A firm that rents out small quadcopters for filming and pilot training needs a sturdier airframe. Its customers land on grass and gravel, often drifting, and carry the aircraft in a car. The firm buys the frame bare, fits its own motors, boards and batteries, and mends the fleet with hand tools. A broken arm mustn't scrap the rest. For packing, only propellers and battery may come off, since loose parts get lost. The boards need cover from knocks above; flights are in dry weather.

The frame takes M3 motors (four holes on a 16 x 19 mm cross, or three on a circle of 16 to 19 mm), M3 boards on squares of 30.5 and 45 mm, and a battery strap of 20 mm webbing.

The firm pays 220 euros a frame, so making one may cost 130. The maker is a small shop with printing, composite lay-up, machining and sheet-metal work; its suppliers offer castings, mouldings, extrusions, rubber, springs and finishing.

| Need | Target or limit |
|---|---|
| Volume | 500 a year |
| Motor diagonal | 370 mm |
| Propellers | up to 9 inches |
| Frame mass | 250 g |
| Flying mass | 1.3 kg, with 0.25 kg of payload |
| Full thrust | 6.5 N a motor |
| Load on the body, standing | 30 N |
| Level touchdown | 1 m/s, no damage |
| Drifting landing | stays standing with 20 N on the leading foot, grip 0.8 |
| Clear height under the body | at least 100 mm |
| Height for boards with their standoffs | at least 24 mm |
| GPS receiver's seat above the motor seats | at least 80 mm |
| Packed size, motors on | at most 330 x 330 x 120 mm |

---

### What landings and flight ask
At 1.3 kg and 1 m/s, a level touchdown brings 0.65 J, or 0.163 J a leg. If foot, arm and body give about 5 mm together, each foot peaks at 2 x 0.163 / 0.005 = 65 N. That governs strength: standing under 30 N puts 7.5 N on a foot, and thrust puts 6.5 N on a motor. A drifting landing adds a drag of 0.8 x 20 = 16 N, which tries to push the leading leg under the body.

### A body that gives up one arm at a time
The cheapest body is a single plate with four arms. The foot stands 180.5 mm from the centre and the body ends at 86 mm, so the arm bends with 65 x 94.5 = 6.1 N m. A laminate arm 20 mm wide and 4 mm thick would see 115 MPa, about what phenolic laminate breaks at, and one break scraps the body.

So the arms are separate square tubes, 10 x 10 mm with a 1 mm wall. Their section modulus of 98 mm³ brings the stress to 62 MPa, about a third of yield for 6063-T6. A round tube would need shaped clamps to keep it from rolling; a square one lies flat between two plates. One M2.5 bolt holds it, and two spacers at the ear's end, 0.05 mm off its sides, keep it from swinging.

### Carbon's price against its stiffness
Frames of this class are called carbon fibre frames, and carbon would suit the mass target. At 130 euros to make, I leave it out; the name marks the class only. The centre plates, motor underplates, mast deck and receiver plate are phenolic laminate, which is routed in the same way but has roughly a tenth of carbon's stiffness. What bends most is therefore aluminium: 6063-T6 tubes, and 7075-T6 motor plates, leg brackets, legs and mast strips. The price is extra mass.

### The upper plate is pressed, the lower one pulled
Feet that push up at the arms' ends squeeze the upper plate. The plates' mid-planes are 11.75 mm apart, so each root bolt, 70 mm from the centre, brings 65 x 110.5 / 11.75 = 610 N. At 2 mm I estimate buckling at 85 N a foot. The lower plate's 1.5 mm sheet would give (1.5 / 2)³ x 85 = 36 N here, which is too little.

### Legs that fit the case
With 100 mm of clear height, the frame would stand about 171 mm high even with the GPS mast down; the case allows 120. Pull-off legs would get lost, so the legs fold inward through 100 degrees. The pivots are 145 mm from the centre and 108 mm from the foot axles. Folded, neighbouring foot rollers clear each other by about 7 mm; with pivots 10 mm further in, they would collide. The rollers then take up the battery's place, so the battery comes off first.

Open, the foot is 35.5 mm outboard of its pivot, and weight presses the leg onto its stop with 65 x 35.5 / 8.85 = 260 N at touchdown. The stop is one of three cross spacers that join two cheeks around the tube. The upper spacer lies in a groove 0.5 mm deep, which fixes the bracket along the arm without a bolt through it.

### Friction instead of a latch
The drifting landing asks 16 x 112.5 - 20 x 35.5 = 1,090 N mm, or 1.1 N m, of each leg hinge. A latch would hold more, but pass an overload on to bracket and arm; a brake slips. Two hard paper washers under 740 N hold 2 x 0.3 x 740 x 3.2 = 1.4 N m. The owner folds the leg with about 12 N at the roller's far edge, 118 mm from the pivot.

Two nested conical springs share the squeeze. A single one would have to take 740 of the 950 N that flatten it, and I estimate that it yields at about 500 N. Bush collar, leg plates and washers add up to 10.04 mm in a 10 mm bracket, so the squeeze isn't spent on bending the cheeks.

### The receiver mast and the roof under it
Upright, the mast would make the packed frame 144 mm high, so it folds forward by 92 degrees onto the canopy. Its brake holds 2 x 0.3 x 320 x 1.9 = 0.36 N m, or 7 N at the receiver. A push of 1.3 x 9.81 x 128 / 227 = 7.2 N, reckoned to the middle of the feet, already comes close to tipping the aircraft. Backward, the strips' heels stop the mast on its deck.

The canopy carries it. A thermoformed cover would be lighter, but needs a mould and a separate mast bracket. A bent strip of 1.21 mm 5052-H32 does both jobs. Its sides are open, which dry-weather flying allows.

### Seats for two kinds of motor
Radial slots accept both hole patterns. The motor's axis is 13 mm beyond the tube's end, so an aluminium plate above, a laminate plate below and a spacer at their tips carry it. Motors are 262 mm apart, which leaves 33 mm between 9-inch propellers; these pass the canopy roof by about 18 mm.

### Making 500 a year
Legs and brackets take 4,000 plates each a year. Laser cutting needs no die, and only the pivot holes and bush seats are reamed afterwards. Laminate is routed, so the corners between ears and body are rounded to 4 mm. Bushes, pegs and posts are turned, and the two mast blocks milled. Straight spacers, screws, nuts and springs are bought. The roller tyres need a simple press mould, and the battery pads a steel-rule die.

### Leads, boards and battery
The motor leads run through the tubes, where 2.75 x 8 mm is free on each side of the bolts; plugs are soldered on afterwards. A 28 mm opening in the upper plate leads up to the boards. The battery is strapped under the lower plate against two rubber pads. The receiver's cable enters at the canopy's open rear.

### Building and mending
Each arm is built aside with its motor mount, bracket and leg. The upper cross spacer goes into its groove before the second cheek closes the bracket. The four arms are laid on the lower plate, the upper plate closes them in, and the canopy with its mast goes on last. Six screws take this lid off. For an arm, the leads are freed, the root bolt is removed, the ear screws are slackened, and the tube is drawn out.

### Check against the brief
- **Diagonal, propellers and interfaces:** met; 370 mm, 9 inches, and the given hole patterns and strap.
- **Clear height:** met; 111.5 mm under the root bolts' ends.
- **Boards:** met; 27.5 mm from upper plate to canopy, of which the board posts take 8 mm. The roof, 64 mm wide, covers both board squares from above; what knock it withstands isn't shown and needs a sum.
- **Receiver:** met; 98 mm above the motor seats.
- **Packed size:** met; 293 x 293 x 98 mm.
- **Frame mass:** missed; 212 g for the fixed frame, 4 x 16 g of legs and 10 g of mast make about 286 g. To shed the 36 g before release, arm tubes, motor plates and legs must go to carbon, and the centre plates to thinner carbon, with their strength, mass and price worked out. If that breaks the 130 euros, the firm must first agree to a frame of 286 g. The model still has all these parts in aluminium and phenolic laminate.
- **Flying mass:** met if motors, boards and battery stay within the remaining 764 g.
- **Standing load:** met; 7.5 N a foot, a ninth of the touchdown case.
- **Thrust:** met for strength; the tube sees 6.5 x 99 / 98 = 6.6 MPa. Vibration is to be tested: the soft centre plates may leave the arms' first mode within the rotors' speeds, so that mode must be calculated first, and the frame's leaflet must tell the firm to set its flight controller on soft M3 rubber grommets, on top of the board posts.
- **Touchdown:** to be tested; 65 N against an estimated 85 N.
- **Drifting landing:** to be tested; 1.4 N m against 1.1, with the pivot nut set again as the washers wear.
- **Arm exchange:** to be tested.
- **Volume:** not shown; the processes need little tooling, but the shop's hours for 500 frames have yet to be added up.
- **Cost:** not costed; phenolic laminate, laser-cut flats and bought spacers serve it, but release must wait until parts and labour are reckoned against the 130 euros.

Two weak spots follow from the price. A drop from 0.2 m arrives at 2 m/s, doubles the foot load to 130 N and would buckle the upper plate. The canopy roof is the mast's weak link: I estimate that a 30 N knock on the receiver bends it. Both stay open: a stiffer upper plate, which if kept in phenolic laminate would be 2.5 mm thick and good for (2.5 / 2)³ x 85 = 166 N by the same estimate, and a thicker roof under the mast must be worked out before release, with their added mass.

design.py (build123d, millimetres) builds the pieces and their assembly, and ends with product, the parts list, where each made piece names the folder of its shop programs. Its other words: bodies: what moves as one, the first standing still; joins: how the copies of a body hold; joints: a tree, each at 0 in the pose drawn; holds_by: the pair that keeps a setting, or hand, or load; lifted: off the floor for this move; stops: copies that meet at the end of a range; order: each copy with the way it comes from, and how far; show: about six seconds of the product at work; carries: the load of its use; yearly: how many are made in a year; spec: the ratings, loads, sizes and flows of such a product; tools: tool points with their payload.

FILE: design.py
"""Carbon fibre quadcopter frame, 370 mm class: four square arms, four folding legs, a canopy and a folding GPS mast.

It is sold bare; the owner fits motors, propellers, boards, and the battery with its strap. The nose points to -y.
A station is a distance from the centre along an arm.
"""
import math

from build123d import *


# Stock and holes
LAMINATE = "phenolic laminate"
TUBE_ALLOY, HARD_ALLOY = "aluminium 6063-T6", "aluminium 7075-T6"
ALLOY = "aluminium 6061-T6"
SHEET, HARD_SHEET, STRIP_SHEET = 1.5, 1.52, 1.21
UPPER_SHEET = 2  # thrust and landings press the upper plate together, and it must not buckle
M2, M25, M3 = 2, 2.5, 3
PITCH, DRILL_POINT = {M2: 0.4, M25: 0.45, M3: 0.5}, 118
HOLE_M2, HOLE_M25, HOLE_M3 = 2.2, 2.7, 3.2
EDGE_BREAK, MOUTH = 0.2, 0.15

# Arms
ARM_ANGLES = (45, 135, 225, 315)
MOTOR_STATION = 185
TUBE, TUBE_CORNER = 10, 0.5
TUBE_WALL, TUBE_ROOT, TUBE_TIP = 1, 50, 172
ROOT_BOLT, TIP_BOLTS = 70, (160, 168)  # tightened to 0.2 N m, which the plates spread to the tube's side walls
SIDE_HOLE, SIDE_HOLE_D = 131, 2
SPACER_SEAT = 0.5  # a round groove across the tube's top, in which the leg bracket's upper spacer lies

# Centre plates
WAIST = 80
BODY_LENGTH = 92
EAR_END, EAR_WIDTH, EAR_TAPER, EAR_CORNER, EAR_BLEND = 86, 19.4, 6.5, 4.5, 4
EAR_SPACER_STATION, EAR_SPACER_OFFSET = 82.5, 6.8
SIDE_SPACER = (44.3, 31)
NOSE, NOSE_WIDTH, NOSE_TAPER, NOSE_CORNER = 83, 30.5, 35, 5
NOSE_SCREWS = [(x, -80) for x in (-11.6, 11.6)]
CAMERA_HOLES = [(x, -65) for x in (-17, 17)]
BOARD_PATTERN, LARGE_BOARD_PATTERN = 30.5, 45  # standard flight controller squares, M3
WIRE_OPENING = 28
VENT_SLOT, VENT_SLOT_X, TIE_HOLE_X = (16, 4), 13, 3.5
STRAP_SLOT, STRAP_SPAN = (22, 3), 50  # for 20 mm webbing
PAD, PAD_SHEET, PAD_CORNER, PAD_PITCH = (36, 12), 4, 2, 60  # the pack lies 1 mm clear of a distribution board's M3 cap heads
BOARD_POST, BOARD_POST_D = 8, 6

# Spacers and posts
SMALL_SPACER_D, SPACER_D = 3.5, 4.5
POST, POST_GRID = 27.5, (58, 70)
POST_THREAD, POST_DRILL = 6.5, 8

# Motor mounts, about the motor's axis
MOUNT_ROOT, MOUNT_NECK, MOUNT_R, MOUNT_BLEND, MOUNT_CORNER = -28.5, 17.5, 14.2, 10, 1
MOUNT_TIP, MOUNT_TIP_R, SHAFT_HOLE = 18, 3.2, 9
MOTOR_CIRCLES = (16, 19)  # M3 motor bases: the 16 x 19 cross, and three holes at 120 degrees
MOTOR_SLOT_ANGLES = (0, 45, 90, 120, 180, 240, 270, 315)
LOWER_MOUNT_SHOULDER, KEY_WAY = 11, 4.5
KEY_HOLES = [(-4.5, y) for y in (-5.6, 5.6)]
KEY_SLOT, KEY_SLOT_X = 8, 7.2

# Leg brackets and legs, about the pivot: x outward, y up
PIVOT_STATION, PIVOT_DROP = 145, 5
CHEEK_EAR_R, CHEEK_EYE_R, CHEEK_SLOT, CHEEK_SLOT_Y = 2.9, 4, (9, 3.2), 5.8
STOP_X, STOP_Y = 8.3, PIVOT_DROP - SMALL_SPACER_D / 2
CROSS_SPACERS = [(0, PIVOT_DROP + TUBE - SPACER_SEAT + SMALL_SPACER_D / 2), (-STOP_X, STOP_Y), (STOP_X, STOP_Y)]
LEG_FOLD = 100
FOOT, FOOT_R, FOOT_LEAN = (35.5, -102), 4, 8
LEG_HEAD_R, LEG_FLANK, LEG_BOW, LEG_BACK = 4, 9, 290, (9.8, -5.5)
LEG_SHOULDER, LEG_CRADLE, LEG_RELIEF = 10.9, 0.7, 1.2
LEG_SPINE_X, LEG_SLOT_WIDTH = 1, 3.1
LEG_SLOTS, LEG_HOLES = ((14.5, 44.5), (60, 90)), (8.5, 52, 97)  # along the spine; the last hole holds a spacer
LEG_GAP = 6  # with its plates and washers the leg just fills the bracket, so that no squeeze is lost in bending the cheeks
SLEEVE_D = 6
PEG, PEG_COLLAR_D, PEG_BARB, PEG_LAND = 17.5, 7.9, 2, 0.4
PEG_THREAD, PEG_KEY, PEG_SOCKET, PEG_PILOT_D, PEG_PILOT = 7, 3, 4, 3.1, 8
PIVOT_BORE, BUSH_SEAT, BUSH_PLAY, BUSH_SPIGOT = 2.6, 4.5, 0.1, 1.2
ROLLER_D, ROLLER_LENGTH, ROLLER_OFFSET, TYRE_EDGE = 21, 16, 7.5, 1
CORE_D, CORE_BORE = 18.4, 5.2  # firm closed-cell EVA, 55 Shore C and 1.5 MPa, stretched over its peg
BOND_LINE = 0.05  # under the tyre

# Hinge brakes: conical springs under the pivots' nuts press two hard paper washers each, friction 0.3, and make up for their wear.
# Leg: 740 N at a radius of 3.2 holds 1.4 N m, and the nut is set until the foot takes 12 N. Mast: 320 N at 1.9 holds 0.36 N m, 7 N at the receiver.
WASHER_M25, WASHER_M2 = (8, 0.5), (5, 0.3)  # outside and thickness
SPRING_M25, SPRING_M2 = (6, 0.5, 0.63), (5, 0.4, 0.5)  # DIN 6796: outside, thickness and fitted height
LEG_SPRINGS = 2  # nested the same way up, so that they share the leg's squeeze
LEG_SPRING_STACK = SPRING_M25[2] + (LEG_SPRINGS - 1) * SPRING_M25[1]
SPRING_FREE, SPRING_FLAT_N = {M25: 0.72, M2: 0.6}, {M25: 950, M2: 630}  # free height, and the force that flattens it

# Canopy
CANOPY_SHEET = 1.21  # it carries the mast
CANOPY_WIDTH, CANOPY_CORNER = 64, 2.5
CANOPY_SHOULDER, SHOULDER_R, TONGUE_WIDTH, TONGUE_NECK, NECK_R = -37.5, 10, 34, -64.3, 32
BROW, BROW_R, TOE, TOE_BEND_R, TOE_CORNER = -53, 22, -NOSE, 1.3, 4.5
TOE_HOLE = 2.5  # wide for an M2 screw, since two bends lie between it and the posts
ROOF_HOLE_D, ROOF_HOLE_GRID, ROOF_HOLE_Y = 4.2, (22.6, 10.4), -28.8
FRONT_VENT = [(0, -35.5, 1.8), (-1, -40, 2.7), (-0.8, -45, 2), (0.8, -45, 2), (1, -40, 2.7)]  # x, y and radius of each corner
REAR_VENT = [(-2.2, -11.3, 1.2), (0, -17, 1.8), (2.2, -11.3, 1.2)]
ROOF_SLIT, ROOF_SLIT_X, ROOF_SLIT_Y = (3.6, 1.6), 3.2, -7.8

# Mast
MAST_Y = POST_GRID[1] / 2
DECK_DEPTH, DECK_BULGE, DECK_BULGE_WIDTH, DECK_BULGE_RUN = 11, 15.4, 11, 3.5
CANOPY_REAR, CANOPY_TAIL = MAST_Y + DECK_DEPTH / 2, MAST_Y + DECK_BULGE / 2  # the roof backs the whole deck
DECK_SLOT, DECK_SLOT_X, DECK_HOLE_X = (11.5, 1.8), 12.2, 21.5
MAST_PIVOT, MAST_SPAN, MAST_HEAD, MAST_GAP = 15.5, 39, 11.5, 7.2
BLOCK_LENGTH, BLOCK_WALL, BLOCK_R = 12.4, 6, 2.8
BLOCK_SCREWS, BLOCK_THREAD, BLOCK_DRILL = (-4, 4), 5.2, 6
STRIP_WIDTH, STRIP_HEEL, STRIP_TOE_LIFT, STRIP_CORNER = 11, (1, 7), 2, 1
RECEIVER_WIDTH, RECEIVER_FRONT, RECEIVER_REAR = 25, 15, 9
RECEIVER_CHAMFER, RECEIVER_CORNER = (3.5, 5.5), 2.5
RECEIVER_HOLES, RECEIVER_HOLE_D = [(-10, 6.6), (10, 6.6), (0, -8.5)], 1.6

# Screw lengths. Each bolt stands two pitches or more out of its lock nut, also of the taller M2 and M2.5 nuts (2.8 and 3.5) that are sold.
SHORT_SCREW, LEG_SCREW, BOARD_SCREW, NOSE_SCREW = 6, 4, 5, 8
ARM_BOLT, PIVOT_SCREW, FOOT_SCREW = 18, 20, 20
MAST_BOLT = 14

# Heights over the floor
PIVOT_Z = ROLLER_D / 2 - FOOT[1]
TUBE_BOTTOM = PIVOT_Z + PIVOT_DROP
TUBE_TOP = TUBE_BOTTOM + TUBE
UNDERSIDE, TOPSIDE, MOUNT_TOP = TUBE_BOTTOM - SHEET, TUBE_TOP + UPPER_SHEET, TUBE_TOP + HARD_SHEET
ROOF_Z = TOPSIDE + POST + CANOPY_SHEET
MAST_Z = ROOF_Z + SHEET + MAST_PIVOT

# Outer faces, from the middle of an arm and of the mast
CHEEK_FACE, LEG_FACE, STRIP_FACE = TUBE / 2 + HARD_SHEET, LEG_GAP / 2 + HARD_SHEET, MAST_GAP / 2 + STRIP_SHEET

# The mast folds forward until the receiver plate's front edge lies on the roof
MAST_LENGTH = MAST_SPAN + MAST_HEAD + SHEET
MAST_FOLD = round(math.degrees(math.acos((ROOF_Z - MAST_Z) / math.hypot(MAST_LENGTH, RECEIVER_FRONT)) - math.atan2(RECEIVER_FRONT, MAST_LENGTH)), 1)

UPRIGHT = (Align.CENTER, Align.CENTER, Align.MIN)
HANGING = (Align.CENTER, Align.CENTER, Align.MAX)


def polar(radius, angle):
    return Vector(radius, 0).rotate(Axis.Z, angle)


def grid(width, length):
    return [(i * width / 2, j * length / 2) for j in (-1, 1) for i in (-1, 1)]


def corners_near(sketch, points):
    return [sketch.vertices().sort_by_distance(Vector(point))[0] for point in points]


def belt(rounds):
    """The shape that a tight belt takes round circles (x, y, radius), which are listed anticlockwise."""
    runs = []
    for (xa, ya, ra), (xb, yb, rb) in zip(rounds, [*rounds[1:], rounds[0]]):
        normal = math.degrees(math.atan2(yb - ya, xb - xa) - math.acos((ra - rb) / math.hypot(xb - xa, yb - ya)))
        runs.append((Vector(xa, ya) + polar(ra, normal), Vector(xb, yb) + polar(rb, normal)))
    with BuildSketch() as shape:
        with BuildLine():
            for (start, end), (after, _) in zip(runs, [*runs[1:], runs[0]]):
                Line(start, end)
                TangentArc(end, after, tangent=end - start)
        make_face()
    return shape.sketch


EAR_SPACERS = [Vector(EAR_SPACER_STATION, side * EAR_SPACER_OFFSET).rotate(Axis.Z, angle) for angle in ARM_ANGLES for side in (-1, 1)]
SIDE_SPACERS = grid(2 * SIDE_SPACER[0], 2 * SIDE_SPACER[1])
ROOT_BOLTS = [polar(ROOT_BOLT, angle) for angle in ARM_ANGLES]
POSTS = grid(*POST_GRID)
MOUNT_HOLES = [*((station - MOTOR_STATION, 0) for station in TIP_BOLTS), (MOUNT_TIP, 0)]
SPINE = RadiusArc((LEG_SPINE_X, 0), FOOT, LEG_BOW).edge()
SPINE_HOLES = [SPINE @ (along / SPINE.length) for along in LEG_HOLES]


def centre_plate_outline(nose):
    """The body with its four ears, and the holes that both centre plates share. A key reaches the post and board screws through the lower one's."""
    flare = EAR_END * math.tan(math.radians(EAR_TAPER))
    with BuildSketch() as outline:
        Rectangle(WAIST, BODY_LENGTH)
        with PolarLocations(0, len(ARM_ANGLES), start_angle=ARM_ANGLES[0]):
            Polygon((0, -EAR_WIDTH / 2 - flare), (EAR_END, -EAR_WIDTH / 2), (EAR_END, EAR_WIDTH / 2), (0, EAR_WIDTH / 2 + flare), align=None)
        if nose:
            root = NOSE_WIDTH / 2 + (NOSE - BODY_LENGTH / 2) * math.tan(math.radians(NOSE_TAPER))
            Polygon((-NOSE_WIDTH / 2, -NOSE), (NOSE_WIDTH / 2, -NOSE), (root, -BODY_LENGTH / 2), (-root, -BODY_LENGTH / 2), align=None)
        corners = outline.vertices()
        ear_tips = [v for v in corners if Vector(v).length > EAR_END]
        nose_tips = [v for v in corners if abs(v.Y + NOSE) < 0.01]
        roots = [v for v in corners if Vector(v).length < NOSE]
        for points, radius in ((ear_tips, EAR_CORNER), (nose_tips, NOSE_CORNER), (roots, EAR_BLEND)):
            if points:
                fillet(corners_near(outline, points), radius)
        with Locations(*EAR_SPACERS):
            Circle(HOLE_M2 / 2, mode=Mode.SUBTRACT)
        with Locations(*SIDE_SPACERS, *ROOT_BOLTS, *POSTS):
            Circle(HOLE_M25 / 2, mode=Mode.SUBTRACT)
        with Locations(*grid(BOARD_PATTERN, BOARD_PATTERN)):
            Circle(HOLE_M3 / 2, mode=Mode.SUBTRACT)
    return outline.sketch


def make_upper_plate():
    outline = centre_plate_outline(nose=True)
    with BuildPart() as plate:
        extrude(outline, UPPER_SHEET)
        Hole(WIRE_OPENING / 2)
        with Locations(*NOSE_SCREWS):
            Hole(HOLE_M2 / 2)
        with Locations(*grid(LARGE_BOARD_PATTERN, LARGE_BOARD_PATTERN), *CAMERA_HOLES):
            Hole(HOLE_M3 / 2)
    return plate.part


def make_lower_plate():
    outline = centre_plate_outline(nose=False)
    with BuildPart() as plate:
        extrude(outline, SHEET)
        with BuildSketch():
            with GridLocations(STRAP_SPAN, 0, 2, 1):
                SlotOverall(*STRAP_SLOT, rotation=90)
            with GridLocations(2 * VENT_SLOT_X, 0, 2, 1):
                SlotOverall(*VENT_SLOT, rotation=90)
            with GridLocations(2 * TIE_HOLE_X, 0, 2, 1):
                Circle(HOLE_M3 / 2)
        extrude(amount=SHEET, mode=Mode.SUBTRACT)
    return plate.part


def make_arm_tube():
    """Along x, which is the station. Each side of the bolts, 2.75 x 8 of the bore is free for three 18 AWG motor leads."""
    with BuildPart() as tube:
        with BuildSketch(Plane.YZ.offset(TUBE_ROOT)):
            RectangleRounded(TUBE, TUBE, TUBE_CORNER)
            Rectangle(TUBE - 2 * TUBE_WALL, TUBE - 2 * TUBE_WALL, mode=Mode.SUBTRACT)
        extrude(amount=TUBE_TIP - TUBE_ROOT)
        with Locations(*((station, 0) for station in (ROOT_BOLT, *TIP_BOLTS))):
            Hole(HOLE_M25 / 2)
        with Locations(Pos(SIDE_HOLE, 0, 0) * Rot(90, 0, 0)):
            Hole(SIDE_HOLE_D / 2)
        with BuildSketch(Plane.XZ):
            with Locations((PIVOT_STATION, TUBE / 2 - SPACER_SEAT + SMALL_SPACER_D / 2)):
                Circle(SMALL_SPACER_D / 2)
        extrude(amount=TUBE, both=True, mode=Mode.SUBTRACT)
    return tube.part


def make_motor_plate():
    pad = belt([(0, 0, MOUNT_R), (MOUNT_TIP, 0, MOUNT_TIP_R)])
    inner, outer = (d / 2 for d in MOTOR_CIRCLES)
    with BuildPart() as plate:
        with BuildSketch() as outline:
            add(pad)
            Rectangle(-MOUNT_ROOT, MOUNT_NECK, align=(Align.MAX, Align.CENTER))
            fillet(outline.vertices().group_by(Axis.X)[1], MOUNT_BLEND)
            fillet(outline.vertices().group_by(Axis.X)[0], MOUNT_CORNER)
            for angle in MOTOR_SLOT_ANGLES:
                with Locations(polar((inner + outer) / 2, angle)):
                    SlotCenterToCenter(outer - inner, HOLE_M3, rotation=angle, mode=Mode.SUBTRACT)
        extrude(amount=HARD_SHEET)
        Hole(SHAFT_HOLE / 2)
        with Locations(*MOUNT_HOLES):
            Hole(HOLE_M25 / 2)
    return plate.part


def make_motor_underplate():
    """Its notches and slots let a key through to a four-hole motor's screws, and two holes a ball-end key to a three-hole motor's."""
    half = MOUNT_NECK / 2
    root, shoulder = half - MOUNT_CORNER, half - MOUNT_TIP_R
    x0, x1 = MOUNT_ROOT + MOUNT_CORNER, LOWER_MOUNT_SHOULDER - MOUNT_CORNER
    outline = belt([(x0, -root, MOUNT_CORNER), (x1, -shoulder, MOUNT_TIP_R), (MOUNT_TIP, 0, MOUNT_TIP_R), (x1, shoulder, MOUNT_TIP_R), (x0, root, MOUNT_CORNER)])
    with BuildPart() as plate:
        extrude(outline, SHEET)
        with BuildSketch():
            with GridLocations(0, MOTOR_CIRCLES[1], 1, 2):
                SlotCenterToCenter(MOTOR_CIRCLES[1] - MOTOR_CIRCLES[0], KEY_WAY, rotation=90)
            with GridLocations(2 * KEY_SLOT_X, 0, 2, 1):
                SlotOverall(KEY_SLOT, KEY_WAY)
        extrude(amount=SHEET, mode=Mode.SUBTRACT)
        with Locations(*MOUNT_HOLES, *KEY_HOLES):
            Hole(HOLE_M25 / 2)
    return plate.part


def make_bracket_cheek():
    top, inner, outer = ((x, y, CHEEK_EAR_R) for x, y in CROSS_SPACERS)
    outline = belt([(0, 0, CHEEK_EYE_R), outer, top, inner])
    with BuildPart() as cheek:
        extrude(outline, HARD_SHEET)
        with BuildSketch():
            with Locations((0, CHEEK_SLOT_Y)):
                SlotOverall(*CHEEK_SLOT)
        extrude(amount=HARD_SHEET, mode=Mode.SUBTRACT)
        Hole(PIVOT_BORE / 2)
        with Locations(*CROSS_SPACERS):
            Hole(HOLE_M2 / 2)
    return cheek.part


def make_leg_plate():
    """Open, the cradle in its shoulder bears on the outer cross spacer; folded, its flank meets the inner one."""
    reach, rise = math.hypot(STOP_X, STOP_Y), math.degrees(math.atan2(STOP_Y, STOP_X))
    shoulder = rise - math.degrees(math.asin((SMALL_SPACER_D / 2 - LEG_CRADLE) / reach))
    flank = 180 - rise + LEG_FOLD + math.degrees(math.asin((LEG_HEAD_R + SMALL_SPACER_D / 2) / reach))
    flank_top, throat, tip = polar(LEG_HEAD_R, flank - 90), polar(LEG_HEAD_R, shoulder), polar(LEG_SHOULDER, shoulder)
    flank_end = flank_top + polar(LEG_FLANK, flank)
    heel, toe = (Vector(FOOT) + polar(side * FOOT_R, FOOT_LEAN) for side in (-1, 1))
    with BuildPart() as plate:
        with BuildSketch() as outline:
            with BuildLine():
                Line(flank_top, flank_end)
                TangentArc(flank_end, heel, tangent=polar(1, flank))
                ThreePointArc(heel, Vector(FOOT) + polar(FOOT_R, FOOT_LEAN - 90), toe)
                RadiusArc(toe, LEG_BACK, -LEG_BOW)
                Polyline(LEG_BACK, tip, throat)
                ThreePointArc(throat, (0, LEG_HEAD_R), flank_top)
            make_face()
            fillet(corners_near(outline, [throat]), LEG_RELIEF)
            fillet(corners_near(outline, [LEG_BACK]), LEG_FLANK)
            with Locations((STOP_X, STOP_Y)):
                Circle(SMALL_SPACER_D / 2, mode=Mode.SUBTRACT)
            for start, end in LEG_SLOTS:
                SlotArc(SPINE.trim(start / SPINE.length, end / SPINE.length), LEG_SLOT_WIDTH, mode=Mode.SUBTRACT)
        extrude(amount=HARD_SHEET)
        Hole(BUSH_SEAT / 2)
        with Locations(FOOT):
            Hole(HOLE_M3 / 2)
        with Locations(*SPINE_HOLES):
            Hole(HOLE_M2 / 2)
    return plate.part


def make_foot_peg():
    """A key screws it onto the foot's stud. The roller is pushed over the barb until it meets the collar."""
    shank, rim, collar, barb = SLEEVE_D / 2, PEG_COLLAR_D / 2, ROLLER_OFFSET - LEG_FACE, PEG - PEG_BARB
    core, pilot = (M3 - PITCH[M3]) / 2, PEG_PILOT_D / 2
    with BuildPart() as peg:
        with BuildSketch(Plane.XZ):
            Polygon((0, 0), (rim, 0), (rim, collar), (shank, collar), (shank, barb), (rim, barb), (rim, barb + PEG_LAND), (shank, PEG), (0, PEG), align=None)
        revolve(axis=Axis.Z)
        chamfer(peg.edges().group_by(Axis.Z)[0], EDGE_BREAK)
        with BuildSketch(Plane.XZ):
            step = PEG - PEG_PILOT - (pilot - core) / math.tan(math.radians(DRILL_POINT / 2))
            Polygon((0, 0), (M3 / 2 + MOUTH, 0), (M3 / 2, MOUTH), (M3 / 2, PEG_THREAD), (core, PEG_THREAD), (core, step), (pilot, PEG - PEG_PILOT),
                    (pilot, PEG - MOUTH), (pilot + MOUTH, PEG), (0, PEG), align=None)
        revolve(axis=Axis.Z, mode=Mode.SUBTRACT)
        with BuildSketch(Plane.XY.offset(PEG)):
            RegularPolygon(PEG_KEY / 2, 6, major_radius=False)
        extrude(amount=-PEG_SOCKET, mode=Mode.SUBTRACT)
    return peg.part


def tapped_hole(d, thread, drilled):
    """The room of a blind tapped hole, from its mouth at z = 0 upward."""
    core = (d - PITCH[d]) / 2
    point = drilled + core / math.tan(math.radians(DRILL_POINT / 2))
    with BuildPart() as hole:
        with BuildSketch(Plane.XZ):
            Polygon((0, 0), (d / 2 + MOUTH, 0), (d / 2, MOUTH), (d / 2, thread), (core, thread), (core, drilled), (0, point), align=None)
        revolve(axis=Axis.Z)
    return hole.part


def make_canopy_post():
    hole = tapped_hole(M25, POST_THREAD, POST_DRILL)
    with BuildPart() as post:
        Cylinder(SPACER_D / 2, POST, align=UPRIGHT)
        chamfer(post.edges().filter_by(GeomType.CIRCLE), EDGE_BREAK)
        with Locations(Pos(0, 0, 0), Pos(0, 0, POST) * Rot(180, 0, 0)):
            add(hole, mode=Mode.SUBTRACT)
    return post.part


def make_pivot_bush():
    """The collar spaces the leg plates, the spigots carry them, and the bore turns on the pivot screw."""
    with BuildPart() as bush:
        Cylinder((BUSH_SEAT - BUSH_PLAY) / 2, LEG_GAP + 2 * BUSH_SPIGOT)
        chamfer(bush.edges().filter_by(GeomType.CIRCLE), EDGE_BREAK)
        Cylinder(SLEEVE_D / 2, LEG_GAP)
        Hole(PIVOT_BORE / 2)
        chamfer(bush.edges(Select.LAST).filter_by(GeomType.CIRCLE), MOUTH)
    return bush.part


def make_roller_core():
    with BuildPart() as core:
        Cylinder(CORE_D / 2, ROLLER_LENGTH, align=UPRIGHT)
        Hole(CORE_BORE / 2)
    return core.part


def make_roller_tyre():
    with BuildPart() as tyre:
        Cylinder(ROLLER_D / 2, ROLLER_LENGTH, align=UPRIGHT)
        fillet(tyre.edges().filter_by(GeomType.CIRCLE), TYRE_EDGE)
        Hole(CORE_D / 2 + BOND_LINE)
    return tyre.part


def canopy_plan():
    """The canopy seen from above, with all its openings."""
    right = [(TONGUE_WIDTH / 2, TOE), (TONGUE_WIDTH / 2, TONGUE_NECK), (CANOPY_WIDTH / 2, CANOPY_SHOULDER), (CANOPY_WIDTH / 2, CANOPY_REAR),
             (DECK_BULGE_WIDTH / 2 + DECK_BULGE_RUN, CANOPY_REAR), (DECK_BULGE_WIDTH / 2, CANOPY_TAIL)]
    vents = [belt(FRONT_VENT), belt(REAR_VENT)]
    with BuildSketch() as plan:
        Polygon(*right, *((-x, y) for x, y in reversed(right)), align=None)
        for (x, y), radius in zip(right, (TOE_CORNER, NECK_R, SHOULDER_R, *[CANOPY_CORNER] * 3)):
            fillet(corners_near(plan, [(x, y), (-x, y)]), radius)
        add(vents, mode=Mode.SUBTRACT)
        with Locations((0, ROOF_HOLE_Y)), GridLocations(*ROOF_HOLE_GRID, 2, 2):
            Circle(ROOF_HOLE_D / 2, mode=Mode.SUBTRACT)
        with Locations((0, ROOF_SLIT_Y)), GridLocations(2 * ROOF_SLIT_X, 0, 2, 1):
            SlotOverall(*ROOF_SLIT, mode=Mode.SUBTRACT)
        with Locations(*POSTS):
            Circle(HOLE_M25 / 2, mode=Mode.SUBTRACT)
        with Locations(*((0, MAST_Y + y) for y in BLOCK_SCREWS)):
            Circle(HOLE_M2 / 2, mode=Mode.SUBTRACT)
        with Locations(*NOSE_SCREWS):
            Circle(TOE_HOLE / 2, mode=Mode.SUBTRACT)
    return plan.sketch


def make_canopy():
    """It stands on z = 0, the upper plate's top."""
    t, top, front = CANOPY_SHEET, POST + CANOPY_SHEET, BROW - BROW_R
    plan = canopy_plan()
    with BuildPart() as canopy:
        with BuildSketch(Plane.YZ) as side:
            Polygon((TOE, 0), (front + t, 0), (front + t, POST), (CANOPY_TAIL, POST), (CANOPY_TAIL, top), (front, top), (front, t), (TOE, t), align=None)
            for corner, radius in (((front, top), BROW_R), ((front + t, POST), BROW_R - t), ((front, t), TOE_BEND_R), ((front + t, 0), TOE_BEND_R + t)):
                fillet(corners_near(side, [corner]), radius)
        extrude(amount=CANOPY_WIDTH, both=True)
        extrude(plan, top, mode=Mode.INTERSECT)
    return canopy.part


def make_mast_deck():
    flat, run = DECK_BULGE_WIDTH / 2, DECK_BULGE_WIDTH / 2 + DECK_BULGE_RUN
    bulge = [(flat, -DECK_BULGE / 2), (run, -DECK_DEPTH / 2), (run, DECK_DEPTH / 2), (flat, DECK_BULGE / 2)]
    with BuildPart() as deck:
        with BuildSketch() as outline:
            RectangleRounded(CANOPY_WIDTH, DECK_DEPTH, CANOPY_CORNER)
            Polygon(*bulge, *((-x, -y) for x, y in bulge), align=None)
            fillet([v for v in outline.vertices() if abs(v.X) < run + 0.1], CANOPY_CORNER)
            with GridLocations(2 * DECK_SLOT_X, 0, 2, 1):
                SlotOverall(*DECK_SLOT, mode=Mode.SUBTRACT)
        extrude(amount=SHEET)
        with GridLocations(POST_GRID[0], 0, 2, 1):
            Hole(HOLE_M25 / 2)
        with Locations((-DECK_HOLE_X, 0), (DECK_HOLE_X, 0), *((0, y) for y in BLOCK_SCREWS)):
            Hole(HOLE_M2 / 2)
    return deck.part


def mast_block(width, height):
    """Its tapped base lies on z = 0, and the cross screw runs along x at that height."""
    half, hole = BLOCK_LENGTH / 2, tapped_hole(M2, BLOCK_THREAD, BLOCK_DRILL)
    outline = belt([(-half + EDGE_BREAK, EDGE_BREAK, EDGE_BREAK), (half - EDGE_BREAK, EDGE_BREAK, EDGE_BREAK), (half - BLOCK_R, BLOCK_WALL, BLOCK_R), (0, height, BLOCK_R), (-half + BLOCK_R, BLOCK_WALL, BLOCK_R)])
    with BuildPart() as block:
        with BuildSketch(Plane.YZ):
            add(outline)
            with Locations((0, height)):
                Circle(HOLE_M2 / 2, mode=Mode.SUBTRACT)
        extrude(amount=width / 2, both=True)
        with Locations(*((0, y) for y in BLOCK_SCREWS)):
            add(hole, mode=Mode.SUBTRACT)
    return block.part


def make_mast_foot():
    return mast_block(MAST_GAP - 2 * WASHER_M2[1], MAST_PIVOT)


def make_mast_head():
    return mast_block(MAST_GAP, MAST_HEAD)


def make_mast_strip():
    """About the pivot, x to the rear. Its heel stands on the deck as the upright stop, and its square top steadies the receiver plate."""
    half, top = STRIP_WIDTH / 2, MAST_SPAN + MAST_HEAD
    with BuildPart() as strip:
        with BuildSketch() as outline:
            Polygon((-half, STRIP_TOE_LIFT - MAST_PIVOT), *((x, -MAST_PIVOT) for x in STRIP_HEEL), (half, 0), (half, top), (-half, top), align=None)
            fillet([v for v in outline.vertices() if abs(v.Y) > STRIP_CORNER], STRIP_CORNER)
        extrude(amount=STRIP_SHEET)
        with Locations((0, 0), (0, MAST_SPAN)):
            Hole(HOLE_M2 / 2)
    return strip.part


def make_receiver_plate():
    half, (across, along) = RECEIVER_WIDTH / 2, RECEIVER_CHAMFER
    right = [(half - across, -RECEIVER_FRONT), (half, along - RECEIVER_FRONT), (half, RECEIVER_REAR)]
    with BuildPart() as plate:
        with BuildSketch() as outline:
            Polygon(*right, *((-x, y) for x, y in reversed(right)), align=None)
            fillet(outline.vertices(), RECEIVER_CORNER)
        extrude(amount=SHEET)
        with Locations(*((0, y) for y in BLOCK_SCREWS)):
            Hole(HOLE_M2 / 2)
        with Locations(*RECEIVER_HOLES):
            Hole(RECEIVER_HOLE_D / 2)
    return plate.part


def make_battery_pad():
    with BuildPart() as pad:
        with BuildSketch():
            RectangleRounded(*PAD, PAD_CORNER)
        extrude(amount=PAD_SHEET)
    return pad.part


# Bought parts
def sleeve(outside, bore, length):
    with BuildPart() as tube:
        Cylinder(outside / 2, length, align=UPRIGHT)
        chamfer(tube.edges().filter_by(GeomType.CIRCLE), EDGE_BREAK)
        Hole(bore / 2)
        chamfer(tube.edges(Select.LAST).filter_by(GeomType.CIRCLE), MOUTH)
    return tube.part


def make_ear_spacer():
    return sleeve(SMALL_SPACER_D, M2, TUBE)


def make_cross_spacer():
    return sleeve(SMALL_SPACER_D, M2, TUBE)


def make_plate_spacer():
    return sleeve(SPACER_D, M25, TUBE)


def make_leg_spacer():
    return sleeve(SMALL_SPACER_D, M2, LEG_GAP)


def make_foot_spacer():
    return sleeve(SLEEVE_D, HOLE_M3, LEG_GAP)


def make_board_post():
    return sleeve(BOARD_POST_D, M3, BOARD_POST)


BUTTON_HEADS = {M2: (3.5, 1.3, 1.3), M25: (4.7, 1.4, 1.5), M3: (5.7, 1.65, 2)}  # across, high, key
CAP_HEADS = {M25: (4.5, 2.5, 2)}
SET_SOCKETS = {M3: (1.5, 2)}  # key, depth
LOCK_NUTS = {M2: (4, 1.6, 2.2), M25: (5, 2, 2.75)}  # across flats, hexagon's height, height


def make_button_screw(d, length):
    across, high, key = BUTTON_HEADS[d]
    rim, crown = 0.15 * high, 0.65 * key
    with BuildPart() as screw:
        with BuildSketch(Plane.XZ):
            with BuildLine():
                Polyline((crown, high), (0, high), (0, -length), (d / 2, -length), (d / 2, 0), (across / 2, 0), (across / 2, rim))
                RadiusArc((across / 2, rim), (crown, high), -across / 2)
            make_face()
        revolve(axis=Axis.Z)
        with BuildSketch(Plane.XY.offset(high)):
            RegularPolygon(key / 2, 6, major_radius=False)
        extrude(amount=-0.7 * high, mode=Mode.SUBTRACT)
    return screw.part


def make_cap_screw(d, length):
    across, high, key = CAP_HEADS[d]
    with BuildPart() as screw:
        Cylinder(across / 2, high, align=UPRIGHT)
        chamfer(screw.edges().sort_by(Axis.Z)[-1], EDGE_BREAK)
        Cylinder(d / 2, length, align=HANGING)
        with BuildSketch(Plane.XY.offset(high)):
            RegularPolygon(key / 2, 6, major_radius=False)
        extrude(amount=-high / 2, mode=Mode.SUBTRACT)
    return screw.part


def make_set_screw(d, length):
    key, depth = SET_SOCKETS[d]
    with BuildPart() as screw:
        Cylinder(d / 2, length, align=HANGING)
        with BuildSketch():
            RegularPolygon(key / 2, 6, major_radius=False)
        extrude(amount=-depth, mode=Mode.SUBTRACT)
    return screw.part


def make_lock_nut(d):
    flats, hexagon, high = LOCK_NUTS[d]
    with BuildPart() as nut:
        with BuildSketch():
            RegularPolygon(flats / 2, 6, major_radius=False)
        extrude(amount=hexagon)
        Cylinder(0.47 * flats, high, align=UPRIGHT)
        Hole(d / 2)
    return nut.part


def make_washer(outside, thick, bore):
    with BuildPart() as washer:
        Cylinder(outside / 2, thick, align=UPRIGHT)
        Hole(bore / 2)
    return washer.part


def make_conical_spring(outside, thick, high, bore):
    """As fitted, with its rim on z = 0."""
    with BuildPart() as spring:
        with BuildSketch(Plane.XZ):
            Polygon((outside / 2, 0), (outside / 2, thick), (bore / 2, high), (bore / 2, high - thick), align=None)
        revolve(axis=Axis.Z)
    return spring.part


# Places. Each arm's frame has x outward; a side is -1 or 1 along its y.
ARMS = [Rot(0, 0, angle) for angle in ARM_ANGLES]
PIVOTS = [arm * Pos(PIVOT_STATION, 0, PIVOT_Z) for arm in ARMS]
FEET = [pivot * Pos(FOOT[0], 0, FOOT[1]) for pivot in PIVOTS]
ANKLES = [pivot * Pos(SPINE_HOLES[-1].X, 0, SPINE_HOLES[-1].Y) for pivot in PIVOTS]
MAST = Pos(0, MAST_Y, MAST_Z)
SIDES = (-1, 1)
FLIP, ON_EDGE = Rot(180, 0, 0), Rot(90, 0, 0)


def level(point, z):
    return Pos(Vector(point).X, Vector(point).Y, z)


def sideways(side, offset):
    """So far to that side of an arm, with z pointing that way."""
    return Pos(0, side * offset, 0) * Rot(-90 * side, 0, 0)


def athwart(side, offset):
    """So far to that side of the mast, with z pointing that way."""
    return Pos(side * offset, 0, 0) * Rot(0, 90 * side, 0)

if __name__ == "__main__":
    tube, motor_plate, underplate, leg_spacer = make_arm_tube(), make_motor_plate(), make_motor_underplate(), make_leg_spacer()
    ear_spacer, plate_spacer, cross_spacer, post = make_ear_spacer(), make_plate_spacer(), make_cross_spacer(), make_canopy_post()
    cheek, leg_plate, bush, foot_spacer, peg = make_bracket_cheek(), make_leg_plate(), make_pivot_bush(), make_foot_spacer(), make_foot_peg()
    core, tyre, strip, pad, board_post = make_roller_core(), make_roller_tyre(), make_mast_strip(), make_battery_pad(), make_board_post()
    screw_m2, screw_m25, board_screw = make_button_screw(M2, SHORT_SCREW), make_button_screw(M25, SHORT_SCREW), make_button_screw(M3, BOARD_SCREW)
    leg_screw, nose_screw, mast_bolt = make_button_screw(M2, LEG_SCREW), make_button_screw(M2, NOSE_SCREW), make_button_screw(M2, MAST_BOLT)
    arm_bolt, pivot_screw, foot_screw = make_button_screw(M25, ARM_BOLT), make_cap_screw(M25, PIVOT_SCREW), make_set_screw(M3, FOOT_SCREW)
    nut_m2, nut_m25 = make_lock_nut(M2), make_lock_nut(M25)
    leg_washer, mast_washer = make_washer(*WASHER_M25, HOLE_M25), make_washer(*WASHER_M2, HOLE_M2)
    leg_spring, mast_spring = make_conical_spring(*SPRING_M25, HOLE_M25), make_conical_spring(*SPRING_M2, HOLE_M2)
    tip = MOTOR_STATION + MOUNT_TIP
    assembly = Compound(children=[
        Pos(0, 0, UNDERSIDE) * make_lower_plate(),  # Lower plate-1
        Pos(0, 0, TUBE_TOP) * make_upper_plate(),  # Upper plate-1
        *[level(p, TUBE_BOTTOM) * ear_spacer for p in EAR_SPACERS],  # Ear spacer
        *[level(p, UNDERSIDE) * FLIP * screw_m2 for p in EAR_SPACERS],  # Ear screw
        *[level(p, TOPSIDE) * screw_m2 for p in EAR_SPACERS],  # Ear screw
        *[level(p, TUBE_BOTTOM) * plate_spacer for p in SIDE_SPACERS],  # Plate spacer
        *[level(p, UNDERSIDE) * FLIP * screw_m25 for p in SIDE_SPACERS],  # Side screw
        *[level(p, TOPSIDE) * screw_m25 for p in SIDE_SPACERS],  # Side screw
        *[level(p, TOPSIDE) * arm_bolt for p in ROOT_BOLTS],  # Root bolt
        *[level(p, UNDERSIDE) * FLIP * nut_m25 for p in ROOT_BOLTS],  # Root nut
        *[Pos(0, side * PAD_PITCH / 2, UNDERSIDE - PAD_SHEET) * pad for side in SIDES],  # Battery pad
        *[level(p, TOPSIDE) * board_post for p in grid(BOARD_PATTERN, BOARD_PATTERN)],  # Board post
        *[level(p, TUBE_TOP) * FLIP * board_screw for p in grid(BOARD_PATTERN, BOARD_PATTERN)],  # Board screw

        *[arm * Pos(0, 0, TUBE_BOTTOM + TUBE / 2) * tube for arm in ARMS],  # Arm tube
        *[arm * Pos(MOTOR_STATION, 0, TUBE_TOP) * motor_plate for arm in ARMS],  # Motor plate
        *[arm * Pos(MOTOR_STATION, 0, UNDERSIDE) * underplate for arm in ARMS],  # Motor underplate
        *[arm * Pos(x, 0, MOUNT_TOP) * arm_bolt for arm in ARMS for x in TIP_BOLTS],  # Mount bolt
        *[arm * Pos(x, 0, UNDERSIDE) * FLIP * nut_m25 for arm in ARMS for x in TIP_BOLTS],  # Mount nut
        *[arm * Pos(tip, 0, TUBE_BOTTOM) * plate_spacer for arm in ARMS],  # Plate spacer
        *[arm * place * screw_m25 for arm in ARMS for place in (Pos(tip, 0, UNDERSIDE) * FLIP, Pos(tip, 0, MOUNT_TOP))],  # Tip screw

        *[pivot * Pos(0, y, 0) * ON_EDGE * cheek for pivot in PIVOTS for y in (-TUBE / 2, CHEEK_FACE)],  # Bracket cheek
        *[pivot * Pos(x, 0, z) * sideways(1, -TUBE / 2) * cross_spacer for pivot in PIVOTS for x, z in CROSS_SPACERS],  # Cross spacer
        *[pivot * Pos(x, 0, z) * sideways(side, CHEEK_FACE) * screw_m2 for pivot in PIVOTS for side in SIDES for x, z in CROSS_SPACERS],  # Bracket screw
        *[pivot * sideways(-1, CHEEK_FACE) * pivot_screw for pivot in PIVOTS],  # Pivot screw
        *[pivot * sideways(1, CHEEK_FACE + k * SPRING_M25[1]) * leg_spring for pivot in PIVOTS for k in range(LEG_SPRINGS)],  # Leg spring
        *[pivot * sideways(1, CHEEK_FACE + LEG_SPRING_STACK) * nut_m25 for pivot in PIVOTS],  # Pivot nut
        *[pivot * sideways(side, LEG_FACE) * leg_washer for pivot in PIVOTS for side in SIDES],  # Leg washer

        *[pivot * Pos(0, y, 0) * ON_EDGE * leg_plate for pivot in PIVOTS for y in (-LEG_GAP / 2, LEG_FACE)],  # Leg plate
        *[pivot * ON_EDGE * bush for pivot in PIVOTS],  # Pivot bush
        *[ankle * sideways(1, -LEG_GAP / 2) * leg_spacer for ankle in ANKLES],  # Leg spacer
        *[ankle * sideways(side, LEG_FACE) * leg_screw for ankle in ANKLES for side in SIDES],  # Leg screw
        *[foot * sideways(1, -LEG_GAP / 2) * foot_spacer for foot in FEET],  # Foot spacer
        *[foot * sideways(side, LEG_FACE) * peg for foot in FEET for side in SIDES],  # Foot peg
        *[foot * sideways(1, FOOT_SCREW / 2) * foot_screw for foot in FEET],  # Foot screw
        *[foot * sideways(side, ROLLER_OFFSET) * core for foot in FEET for side in SIDES],  # Roller core
        *[foot * sideways(side, ROLLER_OFFSET) * tyre for foot in FEET for side in SIDES],  # Roller tyre

        *[level(p, TOPSIDE) * post for p in POSTS],  # Canopy post
        *[level(p, TUBE_TOP) * FLIP * screw_m25 for p in POSTS],  # Post screw
        Pos(0, 0, TOPSIDE) * make_canopy(),  # Canopy-1
        *[level(p, ROOF_Z + (SHEET if p[1] > 0 else 0)) * screw_m25 for p in POSTS],  # Canopy screw
        *[level(p, TOPSIDE + CANOPY_SHEET) * nose_screw for p in NOSE_SCREWS],  # Nose screw
        *[level(p, TUBE_TOP) * FLIP * nut_m2 for p in NOSE_SCREWS],  # Nose nut

        Pos(0, MAST_Y, ROOF_Z) * make_mast_deck(),  # Mast deck-1
        MAST * Pos(0, 0, -MAST_PIVOT) * make_mast_foot(),  # Mast foot-1
        *[Pos(0, MAST_Y + y, ROOF_Z - CANOPY_SHEET) * FLIP * screw_m2 for y in BLOCK_SCREWS],  # Deck screw
        *[MAST * athwart(side, MAST_GAP / 2 - WASHER_M2[1]) * mast_washer for side in SIDES],  # Mast washer
        *[MAST * Pos(x, 0, 0) * Location(Plane.YZ) * strip for x in (-STRIP_FACE, MAST_GAP / 2)],  # Mast strip
        MAST * Pos(0, 0, MAST_SPAN + MAST_HEAD) * FLIP * make_mast_head(),  # Mast head-1
        *[MAST * Pos(0, 0, z) * athwart(1, STRIP_FACE) * mast_bolt for z in (0, MAST_SPAN)],  # Mast bolt
        MAST * athwart(-1, STRIP_FACE) * mast_spring,  # Mast spring-1
        *[MAST * Pos(0, 0, z) * athwart(-1, STRIP_FACE + under) * nut_m2 for z, under in ((0, SPRING_M2[2]), (MAST_SPAN, 0))],  # Mast nut
        MAST * Pos(0, 0, MAST_SPAN + MAST_HEAD) * make_receiver_plate(),  # Receiver plate-1
        *[MAST * Pos(0, y, MAST_LENGTH) * screw_m2 for y in BLOCK_SCREWS],  # Receiver screw
    ])


def named(piece, *numbers):
    return [f"{piece}-{n}" for n in numbers]


def every(piece, count):
    return named(piece, *range(1, count + 1))


def on_arm(piece, arm, each=1):
    """The copies of a piece that belong to arm 0, 1, 2 or 3."""
    return named(piece, *range(arm * each + 1, (arm + 1) * each + 1))


def put(copies, way=None, travel=25):
    step = {"put": [copies] if isinstance(copies, str) else copies}
    return {**step, "from": [round(c, 6) for c in way], "travel": travel} if way else step


def made(folder, material, finish):
    return {"folder": folder, "material": material, "finish": finish}


def screw_m2_of(length):
    thread = {"male": True, "d": M2, "pitch": PITCH[M2], "from": [0, 0, 0], "to": [0, 0, -length]}
    return {"bought": f"button head socket screw M2 x {length}, steel 10.9", "material": "steel", "finish": BLACK_STEEL, "threads": [thread]}


def standard(name, finish=None):
    return {"bought": name, "finish": finish or BLACK_STEEL}


def spacer(d, length, outside, finish, threaded=True):
    entry = {"bought": f"aluminium round spacer M{d} x {length}, {'threaded' if threaded else 'plain'}, outside {outside}", "material": "aluminium", "finish": finish}
    thread = {"male": False, "d": d, "pitch": PITCH[d], "from": [0, 0, 0], "to": [0, 0, length]}
    return {**entry, "threads": [thread]} if threaded else entry


def brake_washer(bore, outside, thick):
    return {"bought": f"hard paper friction washer {bore} x {outside} x {thick}", "material": LAMINATE, "finish": "#2a211c plastic"}


def brake_spring(d):
    return {"bought": f"conical spring washer DIN 6796 M{d}, {SPRING_FREE[d]} high when free, {SPRING_FLAT_N[d]} N when flat", "material": "spring steel", "finish": BLACK_STEEL}


CARBON, RED, BLACK, BLACK_STEEL = "#1e1e20 plastic", "#a01830 anodised aluminium", "#18181a anodised aluminium", "blackened steel"
FULL_THRUST = 6.5  # newtons a motor: twice the weight of a 1.3 kg aircraft in all
UP, DOWN, RIGHT, LEFT = (0, 0, 1), (0, 0, -1), (1, 0, 0), (-1, 0, 0)
LEGS = ("rear right leg", "rear left leg", "front left leg", "front right leg")


def leg_copies(i):
    pairs = [c for piece in ("Leg plate", "Leg screw", "Foot peg", "Roller core", "Roller tyre") for c in on_arm(piece, i, 2)]
    return pairs + [c for piece in ("Pivot bush", "Leg spacer", "Foot spacer", "Foot screw") for c in on_arm(piece, i)]


def arm_steps(i):
    """An arm is built aside: rollers, leg, half bracket, then tube, motor mount and hinge. The upper cross spacer goes into its groove before the second cheek."""
    left = polar(1, ARM_ANGLES[i] + 90)
    plates, pegs, cores, tyres, cheeks, washers, leg_screws, tip_screws = (on_arm(piece, i, 2) for piece in ("Leg plate", "Foot peg", "Roller core", "Roller tyre", "Bracket cheek", "Leg washer", "Leg screw", "Tip screw"))
    spacers, screws, n = on_arm("Cross spacer", i, 3), on_arm("Bracket screw", i, 6), i + 1
    rollers = [{"group": f"roller {2 * i + k + 1}", "steps": [put(cores[k]), put(tyres[k], left * SIDES[k])]} for k in (0, 1)]
    leg = {"group": f"leg {n}", "steps": [
        put(pegs[0]), put(f"Foot screw-{n}", left), put(plates[0], left), put([f"Foot spacer-{n}", f"Leg spacer-{n}", f"Pivot bush-{n}"], left, 35), put(leg_screws[0], -left),
        put(plates[1], left, 30), put(leg_screws[1], left), put(pegs[1], left),
        put(f"@roller {2 * i + 1}", -left), put(f"@roller {2 * i + 2}", left)]}
    bracket = {"group": f"bracket {n}", "steps": [
        put(cheeks[0]), put(spacers[1:], left), put(screws[1:3], -left), put(f"Pivot screw-{n}", -left),
        put(washers[0], left), put(f"@leg {n}", left, 40), put(washers[1], left)]}
    arm = {"group": f"arm {n}", "steps": [
        put(f"Arm tube-{n}"), put(f"Motor plate-{n}", UP), put(on_arm("Mount bolt", i, 2), UP), put(f"Plate spacer-{n + 4}", DOWN), put(tip_screws[1], UP),
        put(f"Motor underplate-{n}", DOWN), put(on_arm("Mount nut", i, 2), DOWN), put(tip_screws[0], DOWN),
        put(f"@bracket {n}", -left, 45), put(spacers[0], UP), put(screws[0], -left),
        put(cheeks[1], left), put(screws[3:], left), *(put(spring, left) for spring in on_arm("Leg spring", i, LEG_SPRINGS)), put(f"Pivot nut-{n}", left)]}
    return [*rollers, leg, bracket, arm]


product = {
    "name": "Carbon fibre quadcopter frame 370, with folding legs and GPS mast",
    "yearly": 500,
    "pieces": {
        "Lower plate": made("lower_plate", LAMINATE, CARBON),
        "Upper plate": made("upper_plate", LAMINATE, CARBON),
        "Arm tube": made("arm_tube", TUBE_ALLOY, BLACK),
        "Motor plate": made("motor_plate", HARD_ALLOY, BLACK),
        "Motor underplate": made("motor_underplate", LAMINATE, CARBON),
        "Bracket cheek": made("bracket_cheek", HARD_ALLOY, BLACK),
        "Leg plate": made("leg_plate", HARD_ALLOY, BLACK),
        "Mast deck": made("mast_deck", LAMINATE, CARBON),
        "Mast strip": made("mast_strip", HARD_ALLOY, BLACK),
        "Receiver plate": made("receiver_plate", LAMINATE, CARBON),
        "Canopy post": made("canopy_post", ALLOY, RED),
        "Pivot bush": made("pivot_bush", "brass C360", "brass"),
        "Foot peg": made("foot_peg", ALLOY, BLACK),
        "Mast foot": made("mast_foot", ALLOY, "aluminium"),
        "Mast head": made("mast_head", ALLOY, "aluminium"),
        "Canopy": made("canopy", "aluminium 5052-H32", BLACK),
        "Roller core": made("roller_core", "foam", "#d8c030 foam"),
        "Roller tyre": made("roller_tyre", "rubber EPDM", "black rubber"),  # solid, for foam can't be moulded so thin
        "Battery pad": made("battery_pad", "rubber EPDM", "black rubber"),
        "Ear spacer": spacer(M2, TUBE, SMALL_SPACER_D, RED),
        "Cross spacer": spacer(M2, TUBE, SMALL_SPACER_D, "aluminium"),
        "Plate spacer": spacer(M25, TUBE, SPACER_D, RED),
        "Leg spacer": spacer(M2, LEG_GAP, SMALL_SPACER_D, "aluminium"),
        "Foot spacer": spacer(M3, LEG_GAP, SLEEVE_D, BLACK, threaded=False),
        "Board post": spacer(M3, BOARD_POST, BOARD_POST_D, BLACK),
        **{name: screw_m2_of(SHORT_SCREW) for name in ("Ear screw", "Bracket screw", "Deck screw", "Receiver screw")},
        "Leg screw": screw_m2_of(LEG_SCREW),
        "Nose screw": screw_m2_of(NOSE_SCREW),
        "Mast bolt": screw_m2_of(MAST_BOLT),
        **{name: standard(f"ISO7380 M2.5x{SHORT_SCREW}", "stainless steel") for name in ("Side screw", "Tip screw", "Post screw", "Canopy screw")},
        **{name: standard(f"ISO7380 M2.5x{ARM_BOLT}") for name in ("Root bolt", "Mount bolt")},
        "Board screw": standard(f"ISO7380 M3x{BOARD_SCREW}"),
        "Pivot screw": standard(f"ISO4762 M2.5x{PIVOT_SCREW}"),
        "Foot screw": standard(f"ISO4026 M3x{FOOT_SCREW}"),
        **{name: standard("ISO10511 M2") for name in ("Nose nut", "Mast nut")},
        **{name: standard("ISO10511 M2.5") for name in ("Root nut", "Mount nut", "Pivot nut")},
        "Leg washer": brake_washer(HOLE_M25, *WASHER_M25),
        "Mast washer": brake_washer(HOLE_M2, *WASHER_M2),
        "Leg spring": brake_spring(M25),
        "Mast spring": brake_spring(M2),
    },
    "bodies": {
        "frame": ["Lower plate-1"],
        **{leg: leg_copies(i) for i, leg in enumerate(LEGS)},
        "mast": [*every("Mast strip", 2), "Mast head-1", *every("Mast bolt", 2), "Mast spring-1", *every("Mast nut", 2), "Receiver plate-1", *every("Receiver screw", 2)],
    },
    # Not listed: screws in spacers, posts, pegs and blocks are set with threadlocker
    "joins": [
        *([f"Roller tyre-{n}", f"Roller core-{n}", "glue"] for n in range(1, 9)),
        *([f"Roller core-{n}", f"Foot peg-{n}", "press"] for n in range(1, 9)),
        *([f"Battery pad-{n}", "Lower plate-1", "glue"] for n in (1, 2)),
    ],
    "joints": [
        *({"name": leg, "type": "hinge", "on": "frame", "moves": leg, "at": list(PIVOTS[i].position), "axis": list(polar(1, ARM_ANGLES[i] + 90)),
           "range": [0, LEG_FOLD], "holds_by": [f"Leg washer-{2 * i + 1}", f"Leg plate-{2 * i + 1}"], "lifted": True} for i, leg in enumerate(LEGS)),
        {"name": "mast", "type": "hinge", "on": "frame", "moves": "mast", "at": list(MAST.position), "axis": list(RIGHT),
         "range": [0, MAST_FOLD], "holds_by": ["Mast washer-1", "Mast strip-1"]},
    ],
    "stops": [
        *({"joint": leg, "at": angle, "between": [f"Leg plate-{2 * i + 1}", f"Cross spacer-{3 * i + k}"]} for i, leg in enumerate(LEGS) for angle, k in ((0, 3), (LEG_FOLD, 2))),
        {"joint": "mast", "at": 0, "between": ["Mast strip-1", "Mast deck-1"]},
        {"joint": "mast", "at": MAST_FOLD, "between": ["Receiver plate-1", "Canopy-1"]},
    ],
    "order": [
        *(step for i in range(4) for step in arm_steps(i)),
        {"group": "top", "steps": [
            put("Upper plate-1"), put(every("Canopy post", 4), UP), put(every("Post screw", 4), DOWN), put(every("Board post", 4), UP), put(every("Board screw", 4), DOWN)]},
        {"group": "mast head", "steps": [put("Mast head-1"), put("Receiver plate-1", UP), put(every("Receiver screw", 2), UP)]},
        {"group": "lid", "steps": [
            put("Canopy-1"), put("Mast deck-1", UP), put("Mast foot-1", UP), put(every("Deck screw", 2), DOWN),
            put("Mast washer-2", RIGHT), put("Mast strip-2", RIGHT, 40), put("@mast head", UP), put("Mast washer-1", LEFT), put("Mast strip-1", LEFT, 40),
            put(every("Mast bolt", 2), RIGHT), put("Mast spring-1", LEFT), put(every("Mast nut", 2), LEFT)]},
        put("Lower plate-1"), put(every("Battery pad", 2), DOWN),
        put(every("Ear spacer", 8), UP), put(every("Ear screw", 8), DOWN), put(every("Plate spacer", 4), UP), put(every("Side screw", 4), DOWN),
        *(put(f"@arm {n}", UP, 140) for n in range(1, 5)),
        put("@top", UP), put(named("Ear screw", *range(9, 17)), UP), put(named("Side screw", *range(5, 9)), UP),
        put(every("Root bolt", 4), UP), put(every("Root nut", 4), DOWN),
        put("@lid", UP, 40), put(every("Canopy screw", 4), UP), put(every("Nose screw", 2), UP), put(every("Nose nut", 2), DOWN),
    ],
    "show": [
        {"move": {"mast": MAST_FOLD}, "seconds": 1.2},
        {"move": {leg: LEG_FOLD for leg in LEGS}, "seconds": 1.8},
        {"move": {leg: 0 for leg in LEGS}, "seconds": 1.8},
        {"move": {"mast": 0}, "seconds": 1.2},
    ],
    # No drives, supply or cables: all five hinges are set by hand, and the owner's leads run through the arms and the upper plate's opening.
    "tools": [{"on": "Lower plate-1", "at": [0, 0, UNDERSIDE], "payload_kg": 0.25}],
    "carries": [{"on": ["Lower plate-1"], "newtons": 30}],
    "spec": {
        "grams": 250,
        "mates": [["Upper plate-1", f"holes {BOARD_PATTERN}"], ["Upper plate-1", f"holes {LARGE_BOARD_PATTERN}"], ["Lower plate-1", f"holes {BOARD_PATTERN}"]],
        "loads": [{"on": "Motor plate-1", "newtons": FULL_THRUST, "way": list(UP), "at": list(polar(MOTOR_STATION, ARM_ANGLES[0]) + Vector(0, 0, MOUNT_TOP))}],  # all four arms are alike
    },
}
